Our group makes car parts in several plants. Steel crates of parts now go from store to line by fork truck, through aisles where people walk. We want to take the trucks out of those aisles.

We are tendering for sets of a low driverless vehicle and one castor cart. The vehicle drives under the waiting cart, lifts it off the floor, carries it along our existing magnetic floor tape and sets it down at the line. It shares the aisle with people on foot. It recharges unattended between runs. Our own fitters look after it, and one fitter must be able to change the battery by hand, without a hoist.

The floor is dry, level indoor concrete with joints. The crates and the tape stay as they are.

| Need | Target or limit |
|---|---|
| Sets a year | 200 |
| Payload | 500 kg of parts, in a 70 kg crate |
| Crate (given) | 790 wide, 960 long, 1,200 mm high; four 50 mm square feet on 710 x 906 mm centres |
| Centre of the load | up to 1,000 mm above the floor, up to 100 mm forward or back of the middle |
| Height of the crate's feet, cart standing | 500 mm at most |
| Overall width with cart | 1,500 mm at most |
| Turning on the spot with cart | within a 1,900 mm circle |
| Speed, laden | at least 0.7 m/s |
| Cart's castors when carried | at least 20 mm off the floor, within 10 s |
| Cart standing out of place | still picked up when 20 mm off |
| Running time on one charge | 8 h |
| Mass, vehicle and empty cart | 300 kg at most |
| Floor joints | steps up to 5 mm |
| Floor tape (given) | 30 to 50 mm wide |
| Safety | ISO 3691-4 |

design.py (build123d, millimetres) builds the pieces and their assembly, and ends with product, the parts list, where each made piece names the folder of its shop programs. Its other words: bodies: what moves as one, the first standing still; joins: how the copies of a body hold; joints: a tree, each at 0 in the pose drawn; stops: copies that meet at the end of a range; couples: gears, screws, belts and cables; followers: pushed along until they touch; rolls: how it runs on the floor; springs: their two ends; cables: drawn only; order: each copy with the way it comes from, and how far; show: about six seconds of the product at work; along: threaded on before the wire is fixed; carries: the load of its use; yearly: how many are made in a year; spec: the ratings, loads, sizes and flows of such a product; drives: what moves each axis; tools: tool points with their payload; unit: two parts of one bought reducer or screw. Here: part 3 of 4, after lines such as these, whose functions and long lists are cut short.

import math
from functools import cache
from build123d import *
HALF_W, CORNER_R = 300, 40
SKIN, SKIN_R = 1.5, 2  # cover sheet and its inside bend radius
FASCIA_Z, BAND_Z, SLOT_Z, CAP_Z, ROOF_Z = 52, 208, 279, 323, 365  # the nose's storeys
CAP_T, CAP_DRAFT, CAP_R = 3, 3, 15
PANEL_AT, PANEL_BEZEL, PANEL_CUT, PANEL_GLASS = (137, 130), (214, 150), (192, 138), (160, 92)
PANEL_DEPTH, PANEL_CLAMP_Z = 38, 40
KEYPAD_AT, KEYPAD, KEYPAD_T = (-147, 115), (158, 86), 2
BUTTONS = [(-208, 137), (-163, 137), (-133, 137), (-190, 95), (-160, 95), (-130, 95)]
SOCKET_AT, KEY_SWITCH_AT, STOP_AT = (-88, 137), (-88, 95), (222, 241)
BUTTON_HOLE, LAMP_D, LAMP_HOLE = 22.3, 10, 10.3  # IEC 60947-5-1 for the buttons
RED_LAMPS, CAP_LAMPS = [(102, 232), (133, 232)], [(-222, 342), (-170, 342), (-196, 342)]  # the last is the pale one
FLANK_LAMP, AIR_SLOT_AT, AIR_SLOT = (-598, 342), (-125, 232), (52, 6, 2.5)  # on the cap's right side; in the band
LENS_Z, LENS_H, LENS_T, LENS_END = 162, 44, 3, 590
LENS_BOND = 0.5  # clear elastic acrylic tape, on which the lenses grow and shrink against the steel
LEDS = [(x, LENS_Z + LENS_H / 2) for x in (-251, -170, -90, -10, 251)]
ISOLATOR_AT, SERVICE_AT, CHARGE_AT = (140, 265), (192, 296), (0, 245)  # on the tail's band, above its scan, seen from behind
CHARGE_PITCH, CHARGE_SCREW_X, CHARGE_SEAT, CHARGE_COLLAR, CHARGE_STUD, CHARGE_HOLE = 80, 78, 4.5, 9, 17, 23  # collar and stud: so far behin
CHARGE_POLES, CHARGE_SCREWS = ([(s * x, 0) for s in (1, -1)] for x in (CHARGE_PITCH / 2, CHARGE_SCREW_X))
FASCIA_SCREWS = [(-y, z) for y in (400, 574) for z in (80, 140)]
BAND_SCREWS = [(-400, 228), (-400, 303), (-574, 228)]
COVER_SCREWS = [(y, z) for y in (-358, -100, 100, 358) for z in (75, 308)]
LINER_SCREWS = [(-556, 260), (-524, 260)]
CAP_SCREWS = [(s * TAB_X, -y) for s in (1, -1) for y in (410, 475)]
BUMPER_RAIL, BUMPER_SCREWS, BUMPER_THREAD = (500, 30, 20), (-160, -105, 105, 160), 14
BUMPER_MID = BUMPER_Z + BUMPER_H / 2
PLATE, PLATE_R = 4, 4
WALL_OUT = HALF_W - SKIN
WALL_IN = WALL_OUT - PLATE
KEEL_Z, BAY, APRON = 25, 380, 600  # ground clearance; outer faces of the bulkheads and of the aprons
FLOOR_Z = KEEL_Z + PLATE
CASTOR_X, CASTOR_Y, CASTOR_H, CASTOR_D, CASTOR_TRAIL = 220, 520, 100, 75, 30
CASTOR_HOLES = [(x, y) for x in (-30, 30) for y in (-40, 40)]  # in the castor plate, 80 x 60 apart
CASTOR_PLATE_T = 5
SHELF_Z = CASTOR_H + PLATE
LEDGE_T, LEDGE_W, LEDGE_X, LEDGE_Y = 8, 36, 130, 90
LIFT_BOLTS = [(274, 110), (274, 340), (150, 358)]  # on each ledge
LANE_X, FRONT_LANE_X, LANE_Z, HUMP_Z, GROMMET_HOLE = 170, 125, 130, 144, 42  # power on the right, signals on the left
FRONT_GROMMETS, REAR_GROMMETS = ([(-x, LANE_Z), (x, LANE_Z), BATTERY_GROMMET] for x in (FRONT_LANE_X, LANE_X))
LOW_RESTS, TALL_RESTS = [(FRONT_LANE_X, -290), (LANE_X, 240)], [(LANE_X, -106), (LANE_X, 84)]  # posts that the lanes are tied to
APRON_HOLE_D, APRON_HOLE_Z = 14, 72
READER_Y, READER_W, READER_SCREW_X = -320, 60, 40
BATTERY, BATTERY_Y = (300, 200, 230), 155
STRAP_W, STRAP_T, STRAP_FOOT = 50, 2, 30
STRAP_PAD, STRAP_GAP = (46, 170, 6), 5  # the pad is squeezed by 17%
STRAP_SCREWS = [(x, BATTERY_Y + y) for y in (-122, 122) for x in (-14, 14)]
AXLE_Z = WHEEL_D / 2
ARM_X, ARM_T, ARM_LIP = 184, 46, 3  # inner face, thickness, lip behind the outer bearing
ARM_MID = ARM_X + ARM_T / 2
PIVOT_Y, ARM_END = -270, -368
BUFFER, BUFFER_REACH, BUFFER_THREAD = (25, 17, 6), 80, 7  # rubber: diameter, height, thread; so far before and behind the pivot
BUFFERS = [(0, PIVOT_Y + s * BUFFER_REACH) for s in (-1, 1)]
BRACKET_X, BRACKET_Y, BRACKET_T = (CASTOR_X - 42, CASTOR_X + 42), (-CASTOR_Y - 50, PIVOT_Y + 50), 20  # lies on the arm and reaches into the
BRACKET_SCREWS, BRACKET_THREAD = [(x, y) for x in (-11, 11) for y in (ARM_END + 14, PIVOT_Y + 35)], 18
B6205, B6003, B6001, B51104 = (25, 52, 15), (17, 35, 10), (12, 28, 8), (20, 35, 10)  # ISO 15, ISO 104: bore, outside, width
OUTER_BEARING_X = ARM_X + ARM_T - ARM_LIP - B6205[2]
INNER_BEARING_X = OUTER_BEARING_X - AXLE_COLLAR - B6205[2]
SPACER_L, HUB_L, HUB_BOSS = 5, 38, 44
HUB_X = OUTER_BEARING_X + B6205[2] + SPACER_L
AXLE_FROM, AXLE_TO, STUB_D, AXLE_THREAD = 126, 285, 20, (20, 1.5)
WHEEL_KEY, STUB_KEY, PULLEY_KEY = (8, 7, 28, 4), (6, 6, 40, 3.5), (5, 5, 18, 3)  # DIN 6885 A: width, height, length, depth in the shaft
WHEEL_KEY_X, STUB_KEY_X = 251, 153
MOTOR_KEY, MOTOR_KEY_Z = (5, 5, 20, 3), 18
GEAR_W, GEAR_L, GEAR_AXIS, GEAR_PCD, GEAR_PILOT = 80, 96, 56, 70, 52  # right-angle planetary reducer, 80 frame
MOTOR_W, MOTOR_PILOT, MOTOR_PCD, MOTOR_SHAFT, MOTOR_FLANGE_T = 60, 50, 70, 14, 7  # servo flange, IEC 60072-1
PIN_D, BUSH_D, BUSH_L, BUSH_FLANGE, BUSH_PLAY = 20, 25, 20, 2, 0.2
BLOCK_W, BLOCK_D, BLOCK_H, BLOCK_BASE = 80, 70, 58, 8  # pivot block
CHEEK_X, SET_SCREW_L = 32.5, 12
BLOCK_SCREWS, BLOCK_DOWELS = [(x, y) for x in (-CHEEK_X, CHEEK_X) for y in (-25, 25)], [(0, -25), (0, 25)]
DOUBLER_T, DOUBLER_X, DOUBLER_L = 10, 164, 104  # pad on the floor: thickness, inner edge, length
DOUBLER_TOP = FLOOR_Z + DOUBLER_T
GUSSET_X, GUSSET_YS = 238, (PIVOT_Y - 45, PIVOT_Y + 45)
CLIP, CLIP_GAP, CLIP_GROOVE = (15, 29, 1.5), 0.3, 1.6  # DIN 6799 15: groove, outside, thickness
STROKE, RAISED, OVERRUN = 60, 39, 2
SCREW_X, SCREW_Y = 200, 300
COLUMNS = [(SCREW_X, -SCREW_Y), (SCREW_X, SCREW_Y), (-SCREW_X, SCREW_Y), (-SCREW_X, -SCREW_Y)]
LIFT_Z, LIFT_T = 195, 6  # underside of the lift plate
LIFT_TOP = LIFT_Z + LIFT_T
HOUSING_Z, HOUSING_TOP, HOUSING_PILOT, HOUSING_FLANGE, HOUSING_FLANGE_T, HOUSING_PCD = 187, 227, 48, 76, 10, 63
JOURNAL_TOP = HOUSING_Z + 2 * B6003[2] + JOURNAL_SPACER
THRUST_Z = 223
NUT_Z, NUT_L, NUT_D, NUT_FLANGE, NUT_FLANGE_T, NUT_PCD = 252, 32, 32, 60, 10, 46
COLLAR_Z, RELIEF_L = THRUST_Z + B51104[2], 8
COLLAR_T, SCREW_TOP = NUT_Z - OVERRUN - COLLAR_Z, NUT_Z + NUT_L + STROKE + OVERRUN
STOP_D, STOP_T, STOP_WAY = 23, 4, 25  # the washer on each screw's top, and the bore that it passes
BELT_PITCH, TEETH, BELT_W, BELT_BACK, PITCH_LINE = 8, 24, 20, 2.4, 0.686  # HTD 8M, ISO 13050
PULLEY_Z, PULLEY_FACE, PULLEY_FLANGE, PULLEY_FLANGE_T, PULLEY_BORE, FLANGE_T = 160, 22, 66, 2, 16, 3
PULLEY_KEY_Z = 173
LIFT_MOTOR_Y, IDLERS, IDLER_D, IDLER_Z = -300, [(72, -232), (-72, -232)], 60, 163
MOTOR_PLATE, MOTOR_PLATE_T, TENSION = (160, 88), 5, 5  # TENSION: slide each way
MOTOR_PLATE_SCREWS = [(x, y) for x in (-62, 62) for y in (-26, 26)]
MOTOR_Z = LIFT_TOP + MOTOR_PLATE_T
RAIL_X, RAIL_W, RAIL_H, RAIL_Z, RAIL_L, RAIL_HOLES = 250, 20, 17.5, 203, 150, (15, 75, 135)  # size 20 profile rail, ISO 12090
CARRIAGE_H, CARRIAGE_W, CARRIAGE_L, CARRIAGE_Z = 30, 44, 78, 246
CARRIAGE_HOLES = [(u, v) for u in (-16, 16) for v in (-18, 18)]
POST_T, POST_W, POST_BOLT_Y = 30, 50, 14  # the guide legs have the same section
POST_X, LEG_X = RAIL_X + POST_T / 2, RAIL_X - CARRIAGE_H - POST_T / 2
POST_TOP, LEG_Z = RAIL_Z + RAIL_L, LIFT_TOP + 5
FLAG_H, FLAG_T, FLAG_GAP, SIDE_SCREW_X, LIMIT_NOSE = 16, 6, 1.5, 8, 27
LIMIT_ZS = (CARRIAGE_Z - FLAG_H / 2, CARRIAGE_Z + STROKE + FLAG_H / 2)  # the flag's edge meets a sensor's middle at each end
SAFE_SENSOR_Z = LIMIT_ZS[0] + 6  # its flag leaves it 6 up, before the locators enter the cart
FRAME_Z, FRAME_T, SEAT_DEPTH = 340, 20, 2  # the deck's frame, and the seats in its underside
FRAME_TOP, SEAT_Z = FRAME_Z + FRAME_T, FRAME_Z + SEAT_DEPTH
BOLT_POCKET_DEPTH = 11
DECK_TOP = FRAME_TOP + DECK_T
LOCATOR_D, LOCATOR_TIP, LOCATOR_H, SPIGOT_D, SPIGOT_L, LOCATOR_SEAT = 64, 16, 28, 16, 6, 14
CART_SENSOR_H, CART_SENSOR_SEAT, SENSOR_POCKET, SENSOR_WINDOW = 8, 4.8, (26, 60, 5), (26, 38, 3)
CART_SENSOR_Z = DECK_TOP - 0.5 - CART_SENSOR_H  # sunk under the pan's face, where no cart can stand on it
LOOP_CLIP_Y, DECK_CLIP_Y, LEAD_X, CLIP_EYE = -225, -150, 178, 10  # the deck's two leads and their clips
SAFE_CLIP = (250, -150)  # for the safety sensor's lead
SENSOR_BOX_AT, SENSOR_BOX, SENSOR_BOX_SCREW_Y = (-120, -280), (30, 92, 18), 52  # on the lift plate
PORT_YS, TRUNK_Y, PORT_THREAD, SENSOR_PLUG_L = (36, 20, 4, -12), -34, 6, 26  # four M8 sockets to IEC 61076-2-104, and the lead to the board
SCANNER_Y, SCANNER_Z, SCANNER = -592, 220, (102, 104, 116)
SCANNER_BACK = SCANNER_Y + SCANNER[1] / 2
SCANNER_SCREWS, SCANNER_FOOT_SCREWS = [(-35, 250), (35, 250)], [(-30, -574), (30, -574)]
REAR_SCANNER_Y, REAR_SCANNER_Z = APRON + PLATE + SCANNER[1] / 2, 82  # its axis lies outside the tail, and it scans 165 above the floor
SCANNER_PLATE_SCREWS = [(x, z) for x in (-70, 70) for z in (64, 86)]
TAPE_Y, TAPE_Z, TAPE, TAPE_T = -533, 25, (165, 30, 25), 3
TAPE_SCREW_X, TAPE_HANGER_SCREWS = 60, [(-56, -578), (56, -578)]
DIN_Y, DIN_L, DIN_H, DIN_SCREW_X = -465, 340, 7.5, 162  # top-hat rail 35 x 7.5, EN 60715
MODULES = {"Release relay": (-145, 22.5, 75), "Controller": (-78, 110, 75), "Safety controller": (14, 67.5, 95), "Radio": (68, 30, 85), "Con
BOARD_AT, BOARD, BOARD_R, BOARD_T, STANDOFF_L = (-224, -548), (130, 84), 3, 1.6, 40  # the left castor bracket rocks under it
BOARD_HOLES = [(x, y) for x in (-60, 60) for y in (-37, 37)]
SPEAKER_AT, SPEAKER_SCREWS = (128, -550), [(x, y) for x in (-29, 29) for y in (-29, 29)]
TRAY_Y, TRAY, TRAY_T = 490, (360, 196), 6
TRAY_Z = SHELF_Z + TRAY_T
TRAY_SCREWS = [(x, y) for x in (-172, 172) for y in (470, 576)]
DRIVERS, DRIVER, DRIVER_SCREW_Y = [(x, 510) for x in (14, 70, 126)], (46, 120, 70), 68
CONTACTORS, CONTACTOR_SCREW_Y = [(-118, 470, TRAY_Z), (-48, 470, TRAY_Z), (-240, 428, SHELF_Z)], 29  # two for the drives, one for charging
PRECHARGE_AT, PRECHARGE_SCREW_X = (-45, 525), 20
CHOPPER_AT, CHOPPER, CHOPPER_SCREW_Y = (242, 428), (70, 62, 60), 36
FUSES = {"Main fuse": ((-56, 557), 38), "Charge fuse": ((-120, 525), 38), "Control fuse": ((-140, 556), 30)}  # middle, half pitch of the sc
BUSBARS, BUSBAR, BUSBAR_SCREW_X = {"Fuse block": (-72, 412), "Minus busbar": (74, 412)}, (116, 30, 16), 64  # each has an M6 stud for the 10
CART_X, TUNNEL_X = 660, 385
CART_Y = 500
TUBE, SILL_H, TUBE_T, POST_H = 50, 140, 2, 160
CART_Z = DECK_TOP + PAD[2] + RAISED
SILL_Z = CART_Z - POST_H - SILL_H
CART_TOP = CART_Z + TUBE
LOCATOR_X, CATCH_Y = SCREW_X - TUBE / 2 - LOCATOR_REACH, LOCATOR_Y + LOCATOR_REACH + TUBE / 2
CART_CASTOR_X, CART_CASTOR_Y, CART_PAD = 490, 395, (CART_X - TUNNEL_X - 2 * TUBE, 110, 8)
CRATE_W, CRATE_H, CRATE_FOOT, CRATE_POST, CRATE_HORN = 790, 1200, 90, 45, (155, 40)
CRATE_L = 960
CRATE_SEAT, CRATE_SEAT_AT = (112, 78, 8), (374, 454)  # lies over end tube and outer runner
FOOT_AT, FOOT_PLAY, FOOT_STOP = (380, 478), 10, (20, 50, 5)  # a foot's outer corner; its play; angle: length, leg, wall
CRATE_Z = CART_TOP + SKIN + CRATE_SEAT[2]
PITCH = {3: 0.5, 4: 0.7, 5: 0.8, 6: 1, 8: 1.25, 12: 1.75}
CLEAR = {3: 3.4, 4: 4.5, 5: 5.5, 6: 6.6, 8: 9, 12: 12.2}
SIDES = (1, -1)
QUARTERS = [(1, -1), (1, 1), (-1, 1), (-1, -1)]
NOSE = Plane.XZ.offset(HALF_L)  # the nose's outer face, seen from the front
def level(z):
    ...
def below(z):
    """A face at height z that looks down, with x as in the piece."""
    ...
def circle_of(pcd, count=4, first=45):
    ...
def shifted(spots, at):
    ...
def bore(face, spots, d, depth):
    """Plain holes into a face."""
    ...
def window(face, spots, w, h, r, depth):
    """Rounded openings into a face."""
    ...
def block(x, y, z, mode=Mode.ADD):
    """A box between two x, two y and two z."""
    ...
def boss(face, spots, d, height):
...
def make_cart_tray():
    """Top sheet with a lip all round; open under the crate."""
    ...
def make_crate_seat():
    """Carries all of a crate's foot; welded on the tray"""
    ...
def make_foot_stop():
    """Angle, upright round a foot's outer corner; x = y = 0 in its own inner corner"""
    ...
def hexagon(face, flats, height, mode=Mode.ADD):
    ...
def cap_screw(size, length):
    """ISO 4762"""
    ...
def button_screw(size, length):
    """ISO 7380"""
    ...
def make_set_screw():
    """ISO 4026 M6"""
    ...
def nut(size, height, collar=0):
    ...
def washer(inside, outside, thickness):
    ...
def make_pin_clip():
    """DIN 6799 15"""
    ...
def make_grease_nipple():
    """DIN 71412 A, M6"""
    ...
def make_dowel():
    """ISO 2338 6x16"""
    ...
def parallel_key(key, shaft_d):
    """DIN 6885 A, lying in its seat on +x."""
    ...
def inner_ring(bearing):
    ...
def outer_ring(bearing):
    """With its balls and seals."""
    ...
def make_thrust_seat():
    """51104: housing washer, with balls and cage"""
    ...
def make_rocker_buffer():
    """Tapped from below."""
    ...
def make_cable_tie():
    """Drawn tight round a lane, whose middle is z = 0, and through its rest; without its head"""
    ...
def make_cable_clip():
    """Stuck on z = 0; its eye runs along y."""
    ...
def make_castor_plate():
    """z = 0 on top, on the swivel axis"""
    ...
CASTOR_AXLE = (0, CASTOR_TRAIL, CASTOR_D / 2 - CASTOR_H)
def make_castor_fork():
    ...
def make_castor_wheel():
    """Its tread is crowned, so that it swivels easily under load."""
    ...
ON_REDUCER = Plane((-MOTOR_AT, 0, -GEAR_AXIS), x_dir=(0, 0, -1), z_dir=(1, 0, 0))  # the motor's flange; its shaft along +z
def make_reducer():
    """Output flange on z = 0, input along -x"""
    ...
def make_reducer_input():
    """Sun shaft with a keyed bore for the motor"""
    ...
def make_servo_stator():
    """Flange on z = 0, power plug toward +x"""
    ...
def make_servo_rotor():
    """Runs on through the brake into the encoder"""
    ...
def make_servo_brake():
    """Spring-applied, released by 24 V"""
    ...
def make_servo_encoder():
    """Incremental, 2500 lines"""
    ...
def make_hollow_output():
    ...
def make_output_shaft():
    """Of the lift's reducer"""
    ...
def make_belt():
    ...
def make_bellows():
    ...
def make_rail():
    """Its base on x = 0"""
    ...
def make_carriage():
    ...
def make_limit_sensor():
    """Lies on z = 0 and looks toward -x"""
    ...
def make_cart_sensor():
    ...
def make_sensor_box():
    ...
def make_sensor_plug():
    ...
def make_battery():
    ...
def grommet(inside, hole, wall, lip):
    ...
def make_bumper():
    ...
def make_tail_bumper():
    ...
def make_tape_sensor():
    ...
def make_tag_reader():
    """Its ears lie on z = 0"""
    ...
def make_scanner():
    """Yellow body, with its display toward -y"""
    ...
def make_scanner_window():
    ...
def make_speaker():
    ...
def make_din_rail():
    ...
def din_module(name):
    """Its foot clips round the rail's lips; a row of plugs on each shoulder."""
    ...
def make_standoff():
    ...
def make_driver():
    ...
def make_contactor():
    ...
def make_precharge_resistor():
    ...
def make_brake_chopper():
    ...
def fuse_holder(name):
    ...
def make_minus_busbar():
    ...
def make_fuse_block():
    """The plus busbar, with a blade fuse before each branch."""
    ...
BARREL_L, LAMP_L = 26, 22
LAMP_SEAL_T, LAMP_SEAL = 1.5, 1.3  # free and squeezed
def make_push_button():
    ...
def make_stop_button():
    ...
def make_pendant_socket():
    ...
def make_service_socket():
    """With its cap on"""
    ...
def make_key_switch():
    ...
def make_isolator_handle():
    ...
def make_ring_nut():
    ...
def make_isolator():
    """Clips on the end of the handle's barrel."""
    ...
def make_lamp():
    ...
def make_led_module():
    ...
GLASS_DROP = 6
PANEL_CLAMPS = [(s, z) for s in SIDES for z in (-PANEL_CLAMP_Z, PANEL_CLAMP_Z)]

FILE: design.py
def make_touch_panel():
    w, h = PANEL_CUT[0] - 1, PANEL_CUT[1] - 1
    with BuildPart() as part:
        with BuildSketch():
            RectangleRounded(*PANEL_BEZEL, 4)
        extrude(amount=6)
        chamfer(part.edges().group_by(Axis.Z)[-1], 1.5)
        with BuildSketch():
            RectangleRounded(w, h, 3)
        extrude(amount=-PANEL_DEPTH)
        window(level(6), [(0, -GLASS_DROP)], *PANEL_GLASS, 2, 2)
        window(level(4), [(0, -GLASS_DROP)], PANEL_GLASS[0] + 8, PANEL_GLASS[1] + 8, 2, 2)
        window(level(6), [(0, PANEL_GLASS[1] / 2 + 4)], PANEL_GLASS[0], 12, 2, 1)
        for s, y in PANEL_CLAMPS:
            block((s * (w / 2 - 4), s * w / 2), (y - 7, y + 7), (-14, -9), Mode.SUBTRACT)
    return part.part


def make_touch_glass():
    with BuildPart() as part:
        with BuildSketch(level(2)):
            with Locations((0, -GLASS_DROP)):
                RectangleRounded(PANEL_GLASS[0] + 8, PANEL_GLASS[1] + 8, 2)
        extrude(amount=2)
    return part.part


def make_panel_clamp():
    """Hooks into the panel's side, at x = 0, and presses on the sheet from behind"""
    with BuildPart() as part:
        block((-4, 10), (-7, 7), (-14, -9))
        block((2, 10), (-7, 7), (-9, -SKIN))
    return part.part


def make_charge_plate():
    with BuildPart() as part:
        with BuildSketch():
            RectangleRounded(176, 60, 6)
        extrude(amount=10)
        boss(below(0), CHARGE_POLES, 19.5, CHARGE_COLLAR)
        window(level(10), CHARGE_POLES, 56, 40, 4, 3)
        bore(level(10), CHARGE_POLES, 8, 10 + CHARGE_COLLAR)
        bore(level(10), CHARGE_SCREWS, CLEAR[5], 10)
        bore(level(10), CHARGE_SCREWS, 9.5, 10 - CHARGE_SEAT)
    return part.part


def make_charge_contact():
    with BuildPart() as part:
        with BuildSketch(level(7)):
            RectangleRounded(56, 40, 4)
        extrude(amount=5)
        boss(below(7), [(0, 0)], 8, 7 + CHARGE_STUD)
        hexagon(below(-CHARGE_COLLAR), 13, 5)
    return part.part


# ---------------------------------------------------------------- the load
CRATE_RIM = CRATE_H - CRATE_HORN[1]


def make_crate():
    """Steel stillage: feet, framed panels, stacking horns, gussets and a document pocket."""
    x, y, post, horn = CRATE_W / 2, CRATE_L / 2, CRATE_POST, CRATE_HORN[0]
    panel_z = (CRATE_FOOT + post, CRATE_RIM - post)
    with BuildPart() as part:
        block((-x, x), (-y, y), (CRATE_FOOT, CRATE_RIM))
        block((17 - x, x - 17), (17 - y, y - 17), (CRATE_FOOT + 2, CRATE_RIM - 2), Mode.SUBTRACT)
        for s in SIDES:
            block((post - x, x - post), (s * (y - 15), s * y), panel_z, Mode.SUBTRACT)
            block((s * (x - 15), s * x), (post - y, y - post), panel_z, Mode.SUBTRACT)
            block((-8, 8), (s * (y - 12), s * (y + 3)), (0, panel_z[0]))
        for sx, sy in QUARTERS:
            block((sx * (x - 65), sx * (x - 15)), (sy * (y - 52), sy * (y - 2)), (0, CRATE_FOOT))
            block((sx * (x - horn), sx * x), (sy * (y - 12), sy * y), (CRATE_RIM, CRATE_H))
            block((sx * (x - 12), sx * x), (sy * (y - horn), sy * y), (CRATE_RIM, CRATE_H))
            gusset = [(sx * x, CRATE_FOOT), (sx * (x - 115), CRATE_FOOT), (sx * (x - post), CRATE_FOOT + 125), (sx * x, CRATE_FOOT + 125)]
            extrude(Plane.XZ.offset(-sy * y) * outline(gusset), 3, both=True)
            block((sx * (x - post), sx * (x - post - 3)), (sy * (y - 3), sy * y), (panel_z[1], CRATE_RIM), Mode.SUBTRACT)  # seam between post and top rail
        block((120, 335), (5 - y, 15 - y), (panel_z[1] - 230, panel_z[1]))  # pocket
        block((305, 315), (5 - y, 12 - y), (panel_z[1] - 210, panel_z[1] - 110), Mode.SUBTRACT)
        block((-5, 85), (-y - 6, -y), (panel_z[1] - 4, panel_z[1] + 12))  # clip for the travel card
        block((135, 157), (-y - 6, 10 - y), (CRATE_FOOT - 6, CRATE_FOOT + 14))  # catch on the bottom rail
    return part.part


def make_travel_card():
    with BuildPart() as part:
        block((-95, 125), (-CRATE_L / 2, 1 - CRATE_L / 2), (CRATE_RIM - CRATE_POST - 150, CRATE_RIM - CRATE_POST))
    return part.part


def make_curtain():
    """Hangs in folds on the +x side."""
    reach = CRATE_L / 2 - 20
    folds = [(CRATE_W / 2 + (0 if k % 2 == 0 else 16), reach * (k / 6 - 1)) for k in range(13)]
    with BuildPart() as part:
        extrude(level(CRATE_FOOT + 30) * outline(folds + [(x + 2, y) for x, y in folds[::-1]]), CRATE_RIM - CRATE_FOOT - 55)
    return part.part


# ================================================================ places
FLIP, TO_TAIL = Rot(180, 0, 0), Rot(0, 0, 180)
ENDS = (Location(), TO_TAIL)  # nose and tail; also right and left of the lift's guides
AXLES = [Plane((0, 0, AXLE_Z), x_dir=(0, 1, 0), z_dir=(s, 0, 0)).location for s in SIDES]
UP = Pos(0, 0, RAISED)
RIGHT_AND_LEFT = (Location(), Rot(0, 180, 0))  # a flat piece, turned over for the left
TIES = [(s * x, y, z) for rests, z in ((LOW_RESTS, LANE_Z), (TALL_RESTS, HUMP_Z)) for s in SIDES for x, y in rests]
SLEEVES = [Pos(x, y, NUT_Z + NUT_FLANGE_T + RAISED) * ENDS[x < 0] for x, y in COLUMNS]  # their nipples look inward
SCANNERS = [Pos(0, SCANNER_Y, SCANNER_Z), Pos(0, REAR_SCANNER_Y, REAR_SCANNER_Z) * TO_TAIL]
REAR_APRON = TO_TAIL * Plane.XZ.offset(APRON).location
LIFT_MOTOR = Plane((0, LIFT_MOTOR_Y, MOTOR_Z), x_dir=(0, -1, 0), z_dir=(0, 0, -1)).location
MOTORS = [reducer * ON_REDUCER.location for reducer in (*(axle * Pos(0, 0, ARM_X) for axle in AXLES), LIFT_MOTOR)]
PULLEYS = [Pos(*at) for at in COLUMNS] + [Pos(0, LIFT_MOTOR_Y) * Rot(0, 0, -90)]
CASTORS = [(sx * CASTOR_X, sy * CASTOR_Y, CASTOR_H) for sx, sy in QUARTERS]
FRONT_CASTOR_SCREWS, REAR_CASTOR_SCREWS = ([spot for s in SIDES for spot in shifted(CASTOR_HOLES, (s * CASTOR_X, y))] for y in (-CASTOR_Y, CASTOR_Y))
CART_CASTORS = [(sx * CART_CASTOR_X, sy * CART_CASTOR_Y, SILL_Z) for sx, sy in QUARTERS]
CASTOR_WHEEL = Pos(*CASTOR_AXLE) * Rot(0, 90, 0)
ALONG_Y = Rot(0, 0, 90)  # a tube along y, its long side toward +x
INWARD = Rot(0, -90, 0)  # a screw whose head looks toward -x
BOX_X = (CART_X + TUNNEL_X) / 2  # middle of the cart's low frames
SILL_MID, TOP_MID = SILL_Z + SILL_H / 2, CART_Z + TUBE / 2
STOPS = [end * NOSE.location * Pos(*STOP_AT) for end in ENDS]
TAIL = TO_TAIL * NOSE.location
IN_CAP = [face.location * Pos(u, z - CAP_Z) for face, spots in ((CAP_FLANK, [FLANK_LAMP]), (CAP_FRONT, CAP_LAMPS)) for u, z in spots]
KEYPAD_FACE = NOSE.location * Pos(0, 0, KEYPAD_T)
RING_NUTS = [NOSE.location * Pos(*at) for at in BUTTONS + [SOCKET_AT, KEY_SWITCH_AT]] + STOPS + [TAIL * Pos(*at) for at in (ISOLATOR_AT, SERVICE_AT)]
FRONT_OF_POST = Plane.XZ.offset(POST_W / 2).location  # the right post's and leg's front faces
SIDE_OF_POST = TO_TAIL * FRONT_OF_POST  # the left ones' rear faces
FLAGS = [UP * face * Pos(LEG_X, CARRIAGE_Z) for face in (SIDE_OF_POST, FRONT_OF_POST)]


def on(place, spots, shape, z=0):
    """A copy at each spot of a face."""
    return [place * Pos(x, y, z) * shape for x, y in spots]


def stand(spots, z, shape, turned=Location()):
    return [Pos(x, y, z) * turned * shape for x, y in spots]


def each(places, shape):
    return [place * shape for place in places]


def both_ends(copies):
    return [end * copy for end in ENDS for copy in copies]


def both_wheels(copies):
    return [axle * copy for axle in AXLES for copy in copies]


def both_flanks(spots, x, shape):
    """Screws into both sides from outside, right then left."""
    return [Pos(s * x, y, z) * Rot(0, s * 90, 0) * shape for s in SIDES for y, z in spots]


def mirrored_y(spots):
    return spots + [(-y, z) for y, z in spots]


def both_arms(spots):
    return [spot for s in SIDES for spot in shifted(spots, (s * ARM_MID, 0))]


if __name__ == "__main__":
    assembly = Compound(children=[
        Location() * make_tub(),  # Tub-1
        *each([Plane.YZ.offset(x).location for x in (WALL_IN, -WALL_OUT)], make_side_wall()),  # Side wall
        Location() * make_front_shelf(),  # Front shelf-1
        TO_TAIL * make_rear_shelf(),  # Rear shelf-1
        TO_TAIL * make_dock_bracket(),  # Dock bracket-1
        *each([Pos(0, 0, LIFT_Z - LEDGE_T / 2) * turned for turned in (FLIP, Location(), Rot(0, 180, 0), TO_TAIL)], make_ledge()),  # Ledge
        *each([Pos(0, 0, FLOOR_Z + DOUBLER_T / 2) * turned for turned in RIGHT_AND_LEFT], make_pivot_pad()),  # Pivot pad
        *each([Pos(0, y) * side * Plane.XZ.location for side in ENDS for y in GUSSET_YS], make_gusset()),  # Gusset
        *stand([at[:2] for at in TIES[:4]], 0, make_cable_rest(), Plane.YZ.location),  # Cable rest
        *stand([at[:2] for at in TIES[4:]], 0, make_tall_rest(), Plane.YZ.location),  # Tall rest
        *each([Pos(*at) for at in TIES], make_cable_tie()),  # Cable tie
        *each([Pos(0, BATTERY_Y, FLOOR_Z) * Rot(0, 0, 90 * k) * Pos(0, BATTERY[1 - k % 2] / 2 + 1) for k in range(4)], make_battery_stop()),  # Battery stop
        *[copy for end, spots in zip(ENDS, (FRONT_GROMMETS, REAR_GROMMETS)) for copy in on(end * Plane.XZ.offset(BAY - PLATE).location, spots, grommet(34, GROMMET_HOLE, PLATE, 2))],  # Grommet
        *both_ends(on(Plane.XZ.offset(APRON - PLATE).location, [(0, APRON_HOLE_Z)], grommet(8, APRON_HOLE_D, PLATE, 1))),  # Apron grommet
        *each([Pos(*at) for at in CASTORS], make_castor_plate()),  # Castor plate
        *each([Pos(*at) for at in CASTORS], make_castor_fork()),  # Castor fork
        *each([Pos(*at) * CASTOR_WHEEL for at in CASTORS], make_castor_wheel()),  # Castor wheel
        *stand(FRONT_CASTOR_SCREWS, CASTOR_H - CASTOR_PLATE_T, cap_screw(8, 20), FLIP),  # Front castor screw, thread lock
        *stand(REAR_CASTOR_SCREWS, CASTOR_H - CASTOR_PLATE_T, cap_screw(8, 20), FLIP),  # Castor screw
        *stand(REAR_CASTOR_SCREWS, SHELF_Z, nut(8, 6.8, 2.4)),  # Castor nut
        *both_ends([Pos(0, -APRON, BUMPER_MID) * make_bumper_rail()]),  # Bumper rail
        Location() * make_bumper(),  # Safety bumper-1
        TO_TAIL * make_tail_bumper(),  # Tail bumper-1
        *both_ends([Pos(x, PLATE - APRON, BUMPER_MID) * Rot(-90, 0, 0) * cap_screw(5, 16) for x in BUMPER_SCREWS]),  # Bumper screw
        *both_ends([make_tape_hanger()]),  # Tape hanger
        *both_ends([Pos(0, TAPE_Y, TAPE_Z) * make_tape_sensor()]),  # Tape sensor
        *both_ends(stand([(s * TAPE_SCREW_X, TAPE_Y) for s in SIDES], TAPE_Z + TAPE[2] + TAPE_T, cap_screw(4, 10))),  # Tape sensor screw
        *both_ends(stand(TAPE_HANGER_SCREWS, CASTOR_H - TAPE_T, cap_screw(4, 8), FLIP)),  # Hanger screw, thread lock
        Pos(0, READER_Y, FLOOR_Z) * make_tag_reader(),  # Tag reader-1
        *stand([(s * READER_SCREW_X, READER_Y) for s in SIDES], FLOOR_Z + 4, cap_screw(4, 8)),  # Reader screw

        *both_wheels([Pos(0, 0, ARM_X) * make_wheel_arm()]),  # Wheel arm
        *both_wheels(each([Pos(PIVOT_Y, 0, ARM_X), Pos(PIVOT_Y, 0, ARM_X + ARM_T) * FLIP], make_pivot_bush())),  # Pivot bush
        *both_wheels([make_axle()]),  # Axle
        *both_wheels(each([Pos(0, 0, x) for x in (INNER_BEARING_X, OUTER_BEARING_X)], inner_ring(B6205))),  # Axle bearing inner ring
        *both_wheels(each([Pos(0, 0, x) for x in (INNER_BEARING_X, OUTER_BEARING_X)], outer_ring(B6205))),  # Axle bearing outer ring
        *both_wheels([Pos(0, 0, STUB_KEY_X) * parallel_key(STUB_KEY, STUB_D)]),  # Stub key
        *both_wheels([Pos(0, 0, ARM_X) * make_reducer()]),  # Drive reducer
        *each(MOTORS[:2], make_reducer_input()),  # Drive input
        *each(MOTORS, make_servo_stator()),  # Servo stator
        *each(MOTORS, make_servo_rotor()),  # Servo rotor
        *each(MOTORS, Pos(0, 0, MOTOR_KEY_Z) * parallel_key(MOTOR_KEY, MOTOR_SHAFT)),  # Motor key
        *each(MOTORS, make_servo_brake()),  # Servo brake
        *each(MOTORS, make_servo_encoder()),  # Servo encoder
        *[copy for motor in MOTORS for copy in on(motor, circle_of(MOTOR_PCD), FLIP * cap_screw(5, 16), -MOTOR_FLANGE_T)],  # Motor screw
        *both_wheels([Pos(0, 0, ARM_X) * make_hollow_output()]),  # Drive output
        *both_wheels(stand(circle_of(GEAR_PCD), ARM_X + ARM_T - 9, cap_screw(8, 50))),  # Gearmotor screw
        *both_wheels([Pos(0, 0, HUB_X - SPACER_L) * make_wheel_spacer()]),  # Wheel spacer
        *both_wheels([Pos(0, 0, WHEEL_KEY_X) * parallel_key(WHEEL_KEY, B6205[0])]),  # Wheel key
        *both_wheels([Pos(0, 0, HUB_X) * make_wheel_hub()]),  # Wheel hub
        *both_wheels([Pos(0, 0, HUB_X) * make_tyre()]),  # Tyre

        *both_wheels([Pos(0, 0, HUB_X + HUB_L) * washer(21, 37, 3)]),  # Wheel washer
        *both_wheels([Pos(0, 0, HUB_X + HUB_L + 3) * nut(20, 10)]),  # Wheel nut, thread lock
        *stand(both_arms([(0, PIVOT_Y)]), DOUBLER_TOP, make_pivot_block()),  # Pivot block
        *stand(both_arms(shifted(BLOCK_DOWELS, (0, PIVOT_Y))), DOUBLER_TOP - BLOCK_BASE, make_dowel()),  # Block dowel
        *stand(both_arms(shifted(BLOCK_SCREWS, (0, PIVOT_Y))), DOUBLER_TOP + BLOCK_H, cap_screw(8, 70)),  # Block screw, thread lock
        *stand(both_arms([(0, PIVOT_Y)]), AXLE_Z, make_pivot_pin(), Rot(0, 90, 0)),  # Pivot pin
        *stand(both_arms([(e * (BLOCK_W / 2 + CLIP_GAP + CLIP_GROOVE / 2) - CLIP[2] / 2, PIVOT_Y) for e in SIDES]), AXLE_Z, make_pin_clip(), Rot(0, 90, 0)),  # Pin clip
        *stand(both_arms([(CHEEK_X, PIVOT_Y)]), AXLE_Z + (PIN_D - 0.04) / 2 + SET_SCREW_L, make_set_screw()),  # Pin set screw, thread lock
        *each([Pos(0, 0, CASTOR_H + BRACKET_T / 2) * turned for turned in RIGHT_AND_LEFT], make_castor_bracket()),  # Castor bracket
        *stand(both_arms(BRACKET_SCREWS), CASTOR_H + BRACKET_T, cap_screw(8, 35)),  # Rocker screw, thread lock
        *stand(both_arms(BUFFERS), FLOOR_Z, make_rocker_buffer()),  # Rocker buffer
        *stand(both_arms(BUFFERS), KEEL_Z, button_screw(6, 10), FLIP),  # Buffer screw, thread lock

        Pos(0, 0, LIFT_Z) * make_lift_plate(),  # Lift plate-1
        *stand([(sx * x, sy * y) for sx, sy in QUARTERS for x, y in LIFT_BOLTS], LIFT_TOP, washer(8.4, 16, 1.6)),  # Lift plate washer
        *stand([(sx * x, sy * y) for sx, sy in QUARTERS for x, y in LIFT_BOLTS], LIFT_TOP + 1.6, cap_screw(8, 16)),  # Lift plate screw, thread lock
        *stand(COLUMNS, LIFT_TOP, make_screw_housing()),  # Screw housing
        *stand([spot for at in COLUMNS for spot in shifted(circle_of(HOUSING_PCD), at)], LIFT_TOP + HOUSING_FLANGE_T, cap_screw(6, 16)),  # Housing screw
        *stand(COLUMNS, COLLAR_Z, make_lift_screw()),  # Lift screw
        *stand(COLUMNS, THRUST_Z, make_thrust_seat()),  # Thrust bearing housing ring
        *stand(COLUMNS, COLLAR_Z - 3, washer(B51104[0], B51104[1] - 0.2, 3)),  # Thrust bearing shaft ring
        *[copy for z in (JOURNAL_TOP - B6003[2], HOUSING_Z) for copy in stand(COLUMNS, z, inner_ring(B6003))],  # Screw bearing inner ring
        *[copy for z in (JOURNAL_TOP - B6003[2], HOUSING_Z) for copy in stand(COLUMNS, z, outer_ring(B6003))],  # Screw bearing outer ring
        *stand(COLUMNS, HOUSING_Z + B6003[2], make_bearing_spacer()),  # Bearing spacer
        *each(PULLEYS, Pos(0, 0, PULLEY_KEY_Z) * parallel_key(PULLEY_KEY, PULLEY_BORE)),  # Pulley key
        *each(PULLEYS, Pos(0, 0, PULLEY_Z) * make_pulley()),  # Pulley
        *each(PULLEYS, Pos(0, 0, PULLEY_Z - FLANGE_T) * make_pulley_flange()),  # Pulley flange
        *each(PULLEYS, Pos(0, 0, PULLEY_Z - FLANGE_T) * FLIP * cap_screw(6, 12)),  # Pulley screw, thread lock
        Pos(0, 0, PULLEY_Z + (PULLEY_FACE - BELT_W) / 2) * make_belt(),  # Lift belt-1
        *stand(IDLERS, IDLER_Z, make_idler()),  # Idler
        *[copy for z in (IDLER_Z + B6001[2], IDLER_Z) for copy in stand(IDLERS, z, inner_ring(B6001))],  # Idler bearing inner ring
        *[copy for z in (IDLER_Z + B6001[2], IDLER_Z) for copy in stand(IDLERS, z, outer_ring(B6001))],  # Idler bearing outer ring
        *stand(IDLERS, IDLER_Z + 2 * B6001[2], make_idler_spacer()),  # Idler spacer
        *stand(IDLERS, IDLER_Z, cap_screw(12, 55), FLIP),  # Idler screw
        *stand(IDLERS, LIFT_TOP, nut(12, 10.8)),  # Idler nut, thread lock
        Pos(0, LIFT_MOTOR_Y, LIFT_TOP) * make_motor_plate(),  # Motor plate-1
        LIFT_MOTOR * make_reducer(),  # Lift reducer-1
        MOTORS[2] * make_reducer_input(),  # Lift input-1
        LIFT_MOTOR * make_output_shaft(),  # Lift output-1
        *on(LIFT_MOTOR, circle_of(GEAR_PCD), cap_screw(8, 16), MOTOR_PLATE_T),  # Lift gearmotor screw, thread lock
        *stand(shifted(MOTOR_PLATE_SCREWS, (0, LIFT_MOTOR_Y)), MOTOR_Z, washer(6.4, 12, 1.6)),  # Tension washer
        *stand(shifted(MOTOR_PLATE_SCREWS, (0, LIFT_MOTOR_Y)), MOTOR_Z + 1.6, cap_screw(6, 16)),  # Tension screw
        *stand(COLUMNS, HOUSING_TOP, make_bellows()),  # Bellows
        *stand(COLUMNS, NUT_Z + RAISED, make_lift_nut()),  # Lift nut
        *each(SLEEVES, make_lift_sleeve()),  # Lift sleeve
        *each(SLEEVES, NIPPLE_FACE.location * make_grease_nipple()),  # Grease nipple
        *stand([spot for at in COLUMNS for spot in shifted(circle_of(NUT_PCD), at)], NUT_Z + 5.5 + RAISED, cap_screw(5, 16), FLIP),  # Sleeve screw
        *both_ends([Pos(POST_X, 0, LIFT_TOP) * make_rail_post()]),  # Rail post
        *both_ends(stand([(POST_X, s * POST_BOLT_Y) for s in SIDES], LIFT_Z, cap_screw(8, 20), FLIP)),  # Post screw, thread lock
        *both_ends([Pos(RAIL_X, 0, RAIL_Z) * make_rail()]),  # Guide rail
        *both_ends([Pos(RAIL_X - RAIL_H + 8.5, 0, RAIL_Z + z) * INWARD * cap_screw(5, 16) for z in RAIL_HOLES]),  # Rail screw
        *both_ends([UP * Pos(RAIL_X, 0, CARRIAGE_Z) * make_carriage()]),  # Guide carriage
        *both_ends([UP * Pos(LEG_X, 0, LEG_Z) * make_guide_leg()]),  # Guide leg
        *both_ends([UP * Pos(LEG_X - POST_T / 2 + 10, y, CARRIAGE_Z + z) * INWARD * cap_screw(5, 25) for y, z in CARRIAGE_HOLES]),  # Carriage screw
        *stand(COLUMNS, SCREW_TOP, make_stop_washer()),  # Stop washer
        *stand(COLUMNS, SCREW_TOP + STOP_T, button_screw(8, 16)),  # Stop screw, thread lock
        *stand([(s * SCREW_X, LOOP_CLIP_Y) for s in SIDES], LIFT_TOP, make_cable_clip()),  # Cable clip
        *stand(DECK_CLIPS, FRAME_Z + RAISED, make_cable_clip(), FLIP),  # Cable clip
        Pos(*SAFE_CLIP, LIFT_TOP) * make_cable_clip(),  # Cable clip-7
        *on(SIDE_OF_POST, [(POST_X, z) for z in LIMIT_ZS], make_limit_sensor()),  # Lift limit sensor
        *on(SIDE_OF_POST, [(POST_X + s * SIDE_SCREW_X, z) for z in LIMIT_ZS for s in SIDES], cap_screw(3, 16), 10),  # Limit sensor screw
        FRONT_OF_POST * Pos(POST_X, SAFE_SENSOR_Z) * make_limit_sensor(),  # Deck safety sensor-1
        *on(FRONT_OF_POST, [(POST_X + s * SIDE_SCREW_X, SAFE_SENSOR_Z) for s in SIDES], cap_screw(3, 16), 10),  # Limit sensor screw
        *each(FLAGS, make_sensor_flag()),  # Sensor flag
        *[copy for flag in FLAGS for copy in on(flag, [(s * SIDE_SCREW_X, 0) for s in SIDES], cap_screw(4, 12), FLAG_T)],  # Flag screw
        Pos(*SENSOR_BOX_AT, LIFT_TOP) * make_sensor_box(),  # Sensor box-1
        *stand(SENSOR_BOX_SCREWS, LIFT_TOP + 3, cap_screw(4, 8)),  # Sensor box screw
        *stand(shifted([(0, y) for y in PORT_YS], SENSOR_BOX_AT), LIFT_TOP + SENSOR_BOX[2], make_sensor_plug()),  # Sensor plug

        UP * Pos(0, 0, DECK_TOP) * make_deck_pan(),  # Deck pan-1
        UP * Pos(0, 0, FRAME_Z) * make_deck_frame(),  # Deck frame-1
        *stand(DECK_BOLTS, FRAME_TOP - BOLT_POCKET_DEPTH + RAISED, washer(8.4, 16, 1.6)),  # Deck washer
        *stand(DECK_BOLTS, FRAME_TOP - BOLT_POCKET_DEPTH + 1.6 + RAISED, cap_screw(8, 25)),  # Deck screw, thread lock
        *stand(COLUMNS, DECK_TOP + RAISED, make_deck_pad()),  # Deck pad
        *stand(LOCATORS, DECK_TOP + RAISED, make_locator()),  # Locator
        *stand(LOCATORS, DECK_TOP + LOCATOR_SEAT + RAISED, cap_screw(6, 35)),  # Locator screw
        *stand(CART_SENSORS, CART_SENSOR_Z + RAISED, make_cart_sensor(), ALONG_Y),  # Cart sensor
        *stand(CART_SENSOR_SCREWS, CART_SENSOR_Z + CART_SENSOR_SEAT + RAISED, cap_screw(3, 10)),  # Cart sensor screw

        Pos(0, BATTERY_Y, FLOOR_Z) * make_battery(),  # Battery-1
        Pos(0, BATTERY_Y, LIFT_TOP) * make_battery_strap(),  # Battery strap-1
        Pos(0, BATTERY_Y, FLOOR_Z + BATTERY[2] + STRAP_GAP - STRAP_PAD[2]) * make_strap_pad(),  # Strap pad-1
        *stand(STRAP_SCREWS, LIFT_TOP + STRAP_T, cap_screw(5, 10)),  # Strap screw, thread lock
        Pos(0, TRAY_Y, SHELF_Z) * make_power_tray(),  # Power tray-1
        *stand(TRAY_SCREWS, TRAY_Z, cap_screw(4, 10)),  # Tray screw
        *stand(DRIVERS, TRAY_Z, make_driver()),  # Servo driver
        *each([Pos(*at) for at in CONTACTORS], make_contactor()),  # Contactor
        Pos(*PRECHARGE_AT, TRAY_Z) * make_precharge_resistor(),  # Precharge resistor-1
        Pos(*CHOPPER_AT, SHELF_Z) * make_brake_chopper(),  # Brake chopper-1
        Pos(*FUSES["Main fuse"][0], TRAY_Z) * fuse_holder("Main fuse"),  # Main fuse-1
        Pos(*FUSES["Charge fuse"][0], TRAY_Z) * fuse_holder("Charge fuse"),  # Charge fuse-1
        Pos(*FUSES["Control fuse"][0], TRAY_Z) * fuse_holder("Control fuse"),  # Control fuse-1
        Pos(*BUSBARS["Fuse block"], TRAY_Z) * make_fuse_block(),  # Fuse block-1
        Pos(*BUSBARS["Minus busbar"], TRAY_Z) * make_minus_busbar(),  # Minus busbar-1
        *stand(TRAY_GEAR_SCREWS, TRAY_Z + 3, cap_screw(4, 8)),  # Gear screw
        *stand(SHELF_GEAR_SCREWS, SHELF_Z + 3, cap_screw(4, 8)),  # Gear screw
        Pos(0, DIN_Y, SHELF_Z) * make_din_rail(),  # DIN rail-1
        *stand([(s * DIN_SCREW_X, DIN_Y) for s in SIDES], SHELF_Z + 1, cap_screw(4, 6)),  # DIN rail screw
        Pos(MODULES["Controller"][0], DIN_Y, SHELF_Z) * din_module("Controller"),  # Controller-1
        Pos(MODULES["Safety controller"][0], DIN_Y, SHELF_Z) * din_module("Safety controller"),  # Safety controller-1
        Pos(MODULES["Release relay"][0], DIN_Y, SHELF_Z) * din_module("Release relay"),  # Release relay-1
        Pos(MODULES["Radio"][0], DIN_Y, SHELF_Z) * din_module("Radio"),  # Radio-1
        Pos(MODULES["Converter"][0], DIN_Y, SHELF_Z) * din_module("Converter"),  # Converter-1
        *stand(shifted(BOARD_HOLES, BOARD_AT), SHELF_Z, make_standoff()),  # Board standoff
        Pos(*BOARD_AT, SHELF_Z + STANDOFF_L) * make_interface_board(),  # Interface board-1
        *stand(shifted(BOARD_HOLES, BOARD_AT), SHELF_Z + STANDOFF_L + BOARD_T, cap_screw(3, 6)),  # Board screw
        Pos(*SPEAKER_AT, SHELF_Z) * make_speaker(),  # Speaker-1
        *stand(shifted(SPEAKER_SCREWS, SPEAKER_AT), SHELF_Z + 3, cap_screw(4, 8)),  # Speaker screw
        Location() * make_scanner_bracket(),  # Scanner bracket-1
        *stand(SCANNER_FOOT_SCREWS, SHELF_Z + PLATE, cap_screw(4, 8)),  # Bracket screw
        *each(SCANNERS, make_scanner()),  # Safety scanner
        *each(SCANNERS, make_scanner_window()),  # Scanner window
        *[Pos(x, SCANNER_BACK + PLATE, z) * Rot(-90, 0, 0) * cap_screw(5, 12) for x, z in SCANNER_SCREWS],  # Scanner screw
        *on(REAR_APRON, REAR_SCANNER_SCREWS, FLIP * cap_screw(5, 12)),  # Scanner screw
        REAR_APRON * make_scanner_plate(),  # Scanner plate-1
        *on(REAR_APRON, SCANNER_PLATE_SCREWS, cap_screw(5, 10), PLATE),  # Scanner plate screw, thread lock
        Location() * make_slot_liner(),  # Slot liner-1
        *[Pos(s * (WALL_IN - SKIN), y, z) * Rot(0, -s * 90, 0) * cap_screw(3, 5) for s in SIDES for y, z in LINER_SCREWS],  # Liner screw

        Location() * make_front_fascia(),  # Front fascia-1
        TO_TAIL * make_rear_fascia(),  # Rear fascia-1
        Location() * make_front_band(),  # Front band-1
        TO_TAIL * make_rear_band(),  # Rear band-1
        *each([Plane.YZ.offset(x).location for x in (WALL_OUT, -HALF_W)], make_side_cover()),  # Side cover
        *both_flanks(mirrored_y(FASCIA_SCREWS + BAND_SCREWS) + COVER_SCREWS, HALF_W, button_screw(4, 6)),  # Cover screw
        Location() * make_front_cap(),  # Front cap-1
        TO_TAIL * make_rear_cap(),  # Rear cap-1
        *both_ends(stand(CAP_SCREWS, ROOF_Z, button_screw(4, 8))),  # Roof screw
        Location() * make_long_lens(),  # Long lens-1
        Location() * make_short_lens(),  # Short lens-1
        Location() * make_long_tape(),  # Long tape-1
        Location() * make_short_tape(),  # Short tape-1
        *on(NOSE.location, LEDS, make_led_module()),  # LED module
        NOSE.location * Pos(*PANEL_AT) * make_touch_panel(),  # Touch panel-1
        NOSE.location * Pos(*PANEL_AT) * make_touch_glass(),  # Touch glass-1
        *each([NOSE.location * Pos(PANEL_AT[0] + s * (PANEL_CUT[0] - 1) / 2, PANEL_AT[1] + z) * Rot(0, 0, 90 - s * 90) for s, z in PANEL_CLAMPS], make_panel_clamp()),  # Panel clamp
        NOSE.location * make_control_plate(),  # Control plate-1
        *on(KEYPAD_FACE, BUTTONS, make_push_button()),  # Push button
        KEYPAD_FACE * Pos(*SOCKET_AT) * make_pendant_socket(),  # Pendant socket-1
        KEYPAD_FACE * Pos(*KEY_SWITCH_AT) * make_key_switch(),  # Key switch-1
        *each(STOPS, make_stop_button()),  # Emergency stop button
        TAIL * Pos(*ISOLATOR_AT) * make_isolator_handle(),  # Isolator handle-1
        TAIL * Pos(*ISOLATOR_AT) * make_isolator(),  # Isolator-1
        TAIL * Pos(*SERVICE_AT) * make_service_socket(),  # Service socket-1
        *each(RING_NUTS, Pos(0, 0, -SKIN - 6) * make_ring_nut()),  # Ring nut
        *on(NOSE.location, RED_LAMPS, washer(LAMP_D, 14, LAMP_SEAL_T)),  # Lamp seal
        *each(IN_CAP, washer(LAMP_D, 14, LAMP_SEAL_T)),  # Lamp seal
        *on(NOSE.location, RED_LAMPS, make_lamp(), LAMP_SEAL),  # Warning lamp
        *each(IN_CAP[:-1], Pos(0, 0, LAMP_SEAL) * make_lamp()),  # Status lamp
        IN_CAP[-1] * Pos(0, 0, LAMP_SEAL) * make_lamp(),  # Ready lamp-1
        *on(NOSE.location, RED_LAMPS, washer(LAMP_D, 13, 4), -SKIN - 4),  # Lamp nut
        *each(IN_CAP, Pos(0, 0, -CAP_T - 4) * washer(LAMP_D, 13, 4)),  # Lamp nut
        TAIL * Pos(*CHARGE_AT) * make_charge_plate(),  # Charging plate-1
        *on(TAIL, shifted(CHARGE_POLES, CHARGE_AT), make_charge_contact()),  # Charging contact
        *on(TAIL, shifted(CHARGE_SCREWS, CHARGE_AT), cap_screw(5, 12), CHARGE_SEAT),  # Charging plate screw

        *both_ends([Pos(0, TUBE / 2 - CART_Y, TOP_MID) * make_cart_end()]),  # Cart end tube
        *both_ends([Pos(CART_X - TUBE / 2, 0, TOP_MID) * ALONG_Y * make_cart_side()]),  # Cart side tube
        *stand([(s * x, 0) for x in (SCREW_X, TUNNEL_X + TUBE / 2) for s in SIDES], TOP_MID, make_cart_runner(), ALONG_Y),  # Cart runner
        *stand([(0, -CATCH_Y), (0, CATCH_Y)], TOP_MID, make_cart_catch()),  # Cart catch tube
        *each([Pos(sx * x, sy * (CART_Y - TUBE / 2), CART_Z - POST_H / 2) * Rot(-90 * sy, 0, 90) for sx, sy in QUARTERS for x in (CART_X - TUBE / 2, TUNNEL_X + TUBE / 2)], make_cart_post()),  # Cart post
        *each([Pos(s * BOX_X, 0, SILL_MID) * end * Pos(CART_X - BOX_X - TUBE / 2, 0) * ALONG_Y for s in SIDES for end in ENDS], make_long_sill()),  # Long sill
        *each([Pos(s * BOX_X, 0, SILL_MID) * end * Pos(0, TUBE / 2 - CART_Y) for s in SIDES for end in ENDS], make_short_sill()),  # Short sill
        *each([Pos(sx * BOX_X, sy * CART_CASTOR_Y, SILL_Z + CART_PAD[2] / 2) * Rot(0, 0, 90 - sx * 90) for sx, sy in QUARTERS], make_castor_pad()),  # Castor pad
        Pos(0, 0, CART_TOP) * make_cart_tray(),  # Cart tray-1
        *stand([(sx * CRATE_SEAT_AT[0], sy * CRATE_SEAT_AT[1]) for sx, sy in QUARTERS], CART_TOP + SKIN, make_crate_seat()),  # Crate seat
        *each([Pos(sx * (FOOT_AT[0] + FOOT_PLAY), sy * (FOOT_AT[1] + FOOT_PLAY), CRATE_Z) * Rot(0, 0, 90 * k - 90) for k, (sx, sy) in enumerate(QUARTERS)], make_foot_stop()),  # Foot stop
        *each([Pos(*at) for at in CART_CASTORS], make_castor_plate()),  # Cart castor plate
        *each([Pos(*at) for at in CART_CASTORS], make_castor_fork()),  # Cart castor fork
        *each([Pos(*at) * CASTOR_WHEEL for at in CART_CASTORS], make_castor_wheel()),  # Cart castor wheel
        *stand([spot for at in CART_CASTORS for spot in shifted(CASTOR_HOLES, at)], SILL_Z - CASTOR_PLATE_T, cap_screw(8, 16), FLIP),  # Cart castor screw, thread lock
        Pos(0, 0, CRATE_Z) * make_crate(),  # Crate-1
        Pos(0, 0, CRATE_Z) * make_travel_card(),  # Travel card-1
        *both_ends([Pos(0, 0, CRATE_Z) * make_curtain()]),  # Crate curtain
    ])


# ================================================================ product
def n(name, *numbers):
    """Names of copies: n("Pin", 1, 3) or n("Pin", *range(1, 5))."""
    return [f"{name}-{k}" for k in numbers]


def first(name, count):
    return n(name, *range(1, count + 1))


def lot(name, k, size):
    """The k-th lot of that many copies."""
    return n(name, *range((k - 1) * size + 1, k * size + 1))


def made(name, material, finish, **more):
    return {name: {"folder": name.lower().replace(" ", "_"), "material": material, "finish": finish, **more}}


def bought(name, what, finish=None, grams=None, **more):
    return {name: {"bought": what, **({"finish": finish} if finish else {}), **({"grams": grams} if grams else {}), **more}}


def threads(d, pitch, male, *spans):
    return [{"male": male, "d": d, "pitch": pitch, "from": list(a), "to": list(b)} for a, b in spans]


def put(way, *copies, travel=None, **more):
    small = any(word in copies[0] for word in ("screw", "nut", "washer", "clamp", "key", "clip", "Grommet"))
    return {"put": list(copies), "from": list(way), "travel": travel or (60 if small else 400), **more}


def group(name, start, *steps):
    return {"group": name, "steps": [{"put": [start] if isinstance(start, str) else start}, *steps]}


def one_by_one(way, copies):
    return [put(way, copy) for copy in copies]


def joined(how, firsts, seconds):
    return [[a, b, how] for a, b in zip(firsts, seconds)]


S235, S355, DC01, C45 = "mild steel S235", "structural steel S355", "steel DC01", "steel C45"
AL6061, AL5052, BRONZE = "aluminium 6061-T6", "aluminium 5052-H32", "phosphor bronze"
FRAME_PAINT, WHITE, SILVER, BLACK, CART_PAINT = "#2b2d31 paint", "#f4f4f0 paint", "#8f9294 paint", "#111113 paint", "#e9e9e5 paint"
ZINC, ANODISED = "zinc steel", "aluminium"
SERVO = "servo motor 48 V 400 W 3000 rpm, 1.27 N m, with 1.3 N m brake and encoder"
DRIVE_UNIT, LIFT_UNIT = "right-angle planetary reducer 30:1, 80 frame, hollow shaft", "right-angle planetary reducer 20:1, 80 frame"
CASTOR, CART_CASTOR = "swivel castor 75 mm, crowned polyurethane, 250 kg", "swivel castor 75 mm, 100 mm high, crowned red polyamide, 400 kg"
GUIDE, SCANNER_UNIT = "profile rail guide HGH20, rail and carriage", "safety laser scanner 24 V 4 W, 270 degrees, 3 m field, 16 field sets"
LENS_TAPE = f"clear double-sided foam mounting tape {LENS_BOND} x {LENS_H}, cut from the roll"
PANEL_UNIT, CHARGE_UNIT, LOAD = "7 inch touch panel 24 V 6 W", "charging contact plate, 2 poles, 60 V 30 A", "steel stillage crate with curtains and travel card"
FLANGE_THREADS = threads(8, PITCH[8], False, *[((x, y, 0), (x, y, -16)) for x, y in circle_of(GEAR_PCD)])
FLANGE_THREADS += threads(5, PITCH[5], False, *[[ON_REDUCER.from_local_coords((x, y, z)) for z in (0, 12)] for x, y in circle_of(MOTOR_PCD)])
LAMP_THREAD = threads(LAMP_D, 0.75, True, ((0, 0, 0), (0, 0, -LAMP_L)))
BARREL = threads(22, 1, True, ((0, 0, 0), (0, 0, -BARREL_L)))

PIECES = {
    **made("Tub", S235, FRAME_PAINT), **made("Side wall", S235, FRAME_PAINT), **made("Front shelf", S235, FRAME_PAINT), **made("Rear shelf", S235, FRAME_PAINT),
    **made("Pivot pad", S235, FRAME_PAINT), **made("Gusset", S235, FRAME_PAINT), **made("Cable rest", S235, FRAME_PAINT), **made("Tall rest", S235, FRAME_PAINT),
    **made("Ledge", S235, FRAME_PAINT), **made("Dock bracket", S235, FRAME_PAINT), **made("Battery stop", S235, FRAME_PAINT), **made("Battery strap", DC01, ZINC), **made("Strap pad", "rubber NBR", "black rubber"),
    **made("Wheel arm", AL6061, ANODISED), **made("Axle", C45, "steel"), **made("Wheel spacer", C45, "blackened steel"), **made("Wheel hub", C45, ZINC), **made("Tyre", "rubber NR", "black rubber"),
    **made("Pivot block", AL6061, ANODISED), **made("Pivot pin", C45, "steel"), **made("Pivot bush", BRONZE, "bronze"), **made("Castor bracket", AL6061, ANODISED),
    **made("Lift plate", S235, ZINC), **made("Screw housing", AL6061, ANODISED), **made("Lift screw", C45, "steel"), **made("Lift nut", BRONZE, "bronze"),
    **made("Lift sleeve", AL6061, ANODISED), **made("Bearing spacer", C45, "blackened steel"), **made("Pulley", AL6061, ANODISED), **made("Pulley flange", S235, ZINC),
    **made("Idler", AL6061, ANODISED), **made("Idler spacer", C45, "blackened steel"), **made("Motor plate", S235, ZINC),
    **made("Rail post", AL6061, ANODISED), **made("Guide leg", AL6061, ANODISED), **made("Stop washer", S355, ZINC), **made("Sensor flag", S235, ZINC),
    **made("Deck pan", DC01, WHITE), **made("Deck frame", AL6061, ANODISED), **made("Deck pad", "rubber NBR", "black rubber"), **made("Locator", C45, ZINC),
    **made("Front fascia", DC01, SILVER), **made("Rear fascia", DC01, SILVER), **made("Front band", DC01, WHITE), **made("Rear band", DC01, WHITE),
    **made("Side cover", AL5052, "#d9dadb paint"), **made("Front cap", "ABS", "#f4f4f0 plastic"), **made("Rear cap", "ABS", "#f4f4f0 plastic"), **made("Slot liner", DC01, BLACK),
    **made("Long lens", "acrylic", "#123f9e plastic"), **made("Short lens", "acrylic", "#123f9e plastic"), **made("Control plate", AL5052, "#10191b paint"),

    **made("Bumper rail", AL6061, ANODISED), **made("Scanner bracket", S235, BLACK), **made("Scanner plate", S235, BLACK), **made("Tape hanger", AL5052, ANODISED), **made("Power tray", AL5052, ANODISED),
    **made("Interface board", "FR4", "green plastic"),
    **made("Cart end tube", S235, CART_PAINT), **made("Cart side tube", S235, CART_PAINT), **made("Cart runner", S235, CART_PAINT), **made("Cart catch tube", S235, CART_PAINT),
    **made("Cart post", S235, CART_PAINT), **made("Long sill", S235, CART_PAINT), **made("Short sill", S235, CART_PAINT), **made("Castor pad", S235, CART_PAINT), **made("Cart tray", DC01, CART_PAINT),
    **made("Crate seat", S235, CART_PAINT), **made("Foot stop", S235, CART_PAINT),

    **bought("Servo stator", SERVO, BLACK, 950), **bought("Servo rotor", SERVO, "steel", 420), **bought("Servo brake", SERVO, "blackened steel", 430), **bought("Servo encoder", SERVO, "black plastic", 100),
    **bought("Drive reducer", DRIVE_UNIT, "aluminium", 2200, threads=FLANGE_THREADS), **bought("Drive input", DRIVE_UNIT, "steel", 220), **bought("Drive output", DRIVE_UNIT, "steel", 200),
    **bought("Lift reducer", LIFT_UNIT, "aluminium", 2000, threads=FLANGE_THREADS), **bought("Lift input", LIFT_UNIT, "steel", 220),
    **bought("Lift output", LIFT_UNIT, "steel", 400, threads=threads(6, PITCH[6], False, ((0, 0, MOTOR_Z - PULLEY_Z - 0.5), (0, 0, MOTOR_Z - PULLEY_Z - 12.5)))),
    **bought("Cable tie", "cable tie 4.8 x 200", "black plastic", 1, material="PA6"), **bought("Cable clip", "self-adhesive cable clip for 3 mm", "black plastic", 1, material="PA6"),
    **bought("Castor plate", CASTOR, ZINC, 450), **bought("Castor fork", CASTOR, ZINC, 400), **bought("Castor wheel", CASTOR, "#3a3a3c plastic", 400),
    **bought("Cart castor plate", CART_CASTOR, "blackened steel", 450), **bought("Cart castor fork", CART_CASTOR, "blackened steel", 400), **bought("Cart castor wheel", CART_CASTOR, "#5c1020 plastic", 400),
    **bought("Axle bearing inner ring", "BEARING 6205"), **bought("Axle bearing outer ring", "BEARING 6205"),
    **bought("Screw bearing inner ring", "BEARING 6003"), **bought("Screw bearing outer ring", "BEARING 6003"),
    **bought("Idler bearing inner ring", "BEARING 6001"), **bought("Idler bearing outer ring", "BEARING 6001"),
    **bought("Thrust bearing housing ring", "thrust ball bearing 51104", "steel", 26), **bought("Thrust bearing shaft ring", "thrust ball bearing 51104", "steel", 14),
    **bought("Guide rail", GUIDE, "steel", 320), **bought("Guide carriage", GUIDE, "steel", 300, threads=threads(5, PITCH[5], False, *[((-CARRIAGE_H, y, z), (7 - CARRIAGE_H, y, z)) for y, z in CARRIAGE_HOLES])),
    **bought("Lift belt", "toothed belt HTD 2504-8M-20, 8 mm pitch", "black rubber", 280, material="rubber CR"),
    **bought("Bellows", "round bellows 38 x 50, closes to 20, opens to 100", "black rubber", 20, material="rubber NBR"),
    **bought("Rocker buffer", "rubber buffer 25 x 17, tapped M6", "black rubber", 18, material="rubber NR", threads=threads(6, PITCH[6], False, ((0, 0, 0), (0, 0, BUFFER_THREAD)))),
    **bought("Pin clip", "E-clip DIN 6799 15", "blackened steel", 4, material="spring steel"),
    **bought("Grease nipple", "grease nipple DIN 71412 A M6", ZINC, 2, threads=threads(6, PITCH[6], True, ((0, 0, 0), (0, 0, -5.5)))),
    **bought("Stub key", "parallel key DIN 6885 A 6x6x40", "steel", 11), **bought("Wheel key", "parallel key DIN 6885 A 8x7x28", "steel", 12), **bought("Pulley key", "parallel key DIN 6885 A 5x5x18", "steel", 3),
    **bought("Motor key", "parallel key DIN 6885 A 5x5x20", "steel", 4), **bought("Grommet", "rubber grommet 34 x 42 x 4", "black rubber", 7, material="rubber EPDM"),
    **bought("Apron grommet", "rubber grommet 8 x 14 x 4", "black rubber", 1, material="rubber EPDM"),
    **bought("Safety bumper", "foam safety bumper with two-channel switch strip", "black rubber", 550, material="foam"),
    **bought("Tail bumper", "deep foam safety bumper with two-channel switch strip", "black rubber", 1100, material="foam"),
    **bought("Battery", "LiFePO4 battery 48 V 40 Ah with BMS on CAN, protection and thermistor", "#24466e paint", 20000),
    **bought("Servo driver", "servo driver 48 V, 12 A lasting, 36 A peak, CAN, safe torque off, encoder output", "#33363b paint", 450),
    **bought("Contactor", "DC contactor 48 V 100 A, coil 24 V, with mirror contact", "black plastic", 230), **bought("Main fuse", "fuse 50 A 80 V in its holder", "black plastic", 90),
    **bought("Charge fuse", "fuse 30 A 80 V in its holder", "black plastic", 90), **bought("Control fuse", "fuse 5 A 80 V in its holder", "black plastic", 50),
    **bought("Fuse block", "fuse block 80 V 100 A, M6 stud, four M4 ways with blade fuses 3 x 25 A and 15 A", "black plastic", 130),
    **bought("Minus busbar", "busbar 100 A on insulating base, M6 stud and seven M4 ways", "#1d3f8f plastic", 110),
    **bought("Controller", "AGV controller 24 V 8 W, CAN, RS-485, Ethernet", "#c9cbc8 plastic", 450), **bought("Release relay", "force-guided rail relay 24 V, 4 NO and 2 NC contacts 6 A, EN 61810-3", "#4a4c50 plastic", 140),
    **bought("Safety controller", "programmable safety controller 24 V 6 W, PL d, with speed monitor and Ethernet", "#f2c500 plastic", 480),
    **bought("Precharge resistor", "resistor 22 ohm 25 W in aluminium housing", "aluminium", 15), **bought("Brake chopper", "brake chopper 48 V with resistor, 100 W lasting, 1500 W peak, with thermostat 90 C", "#33363b paint", 400),
    **bought("Radio", "wireless LAN client 24 V 3 W with aerial", "#2e5f8a plastic", 220), **bought("Converter", "DC converter 48 V to 24 V 120 W", "aluminium", 510),
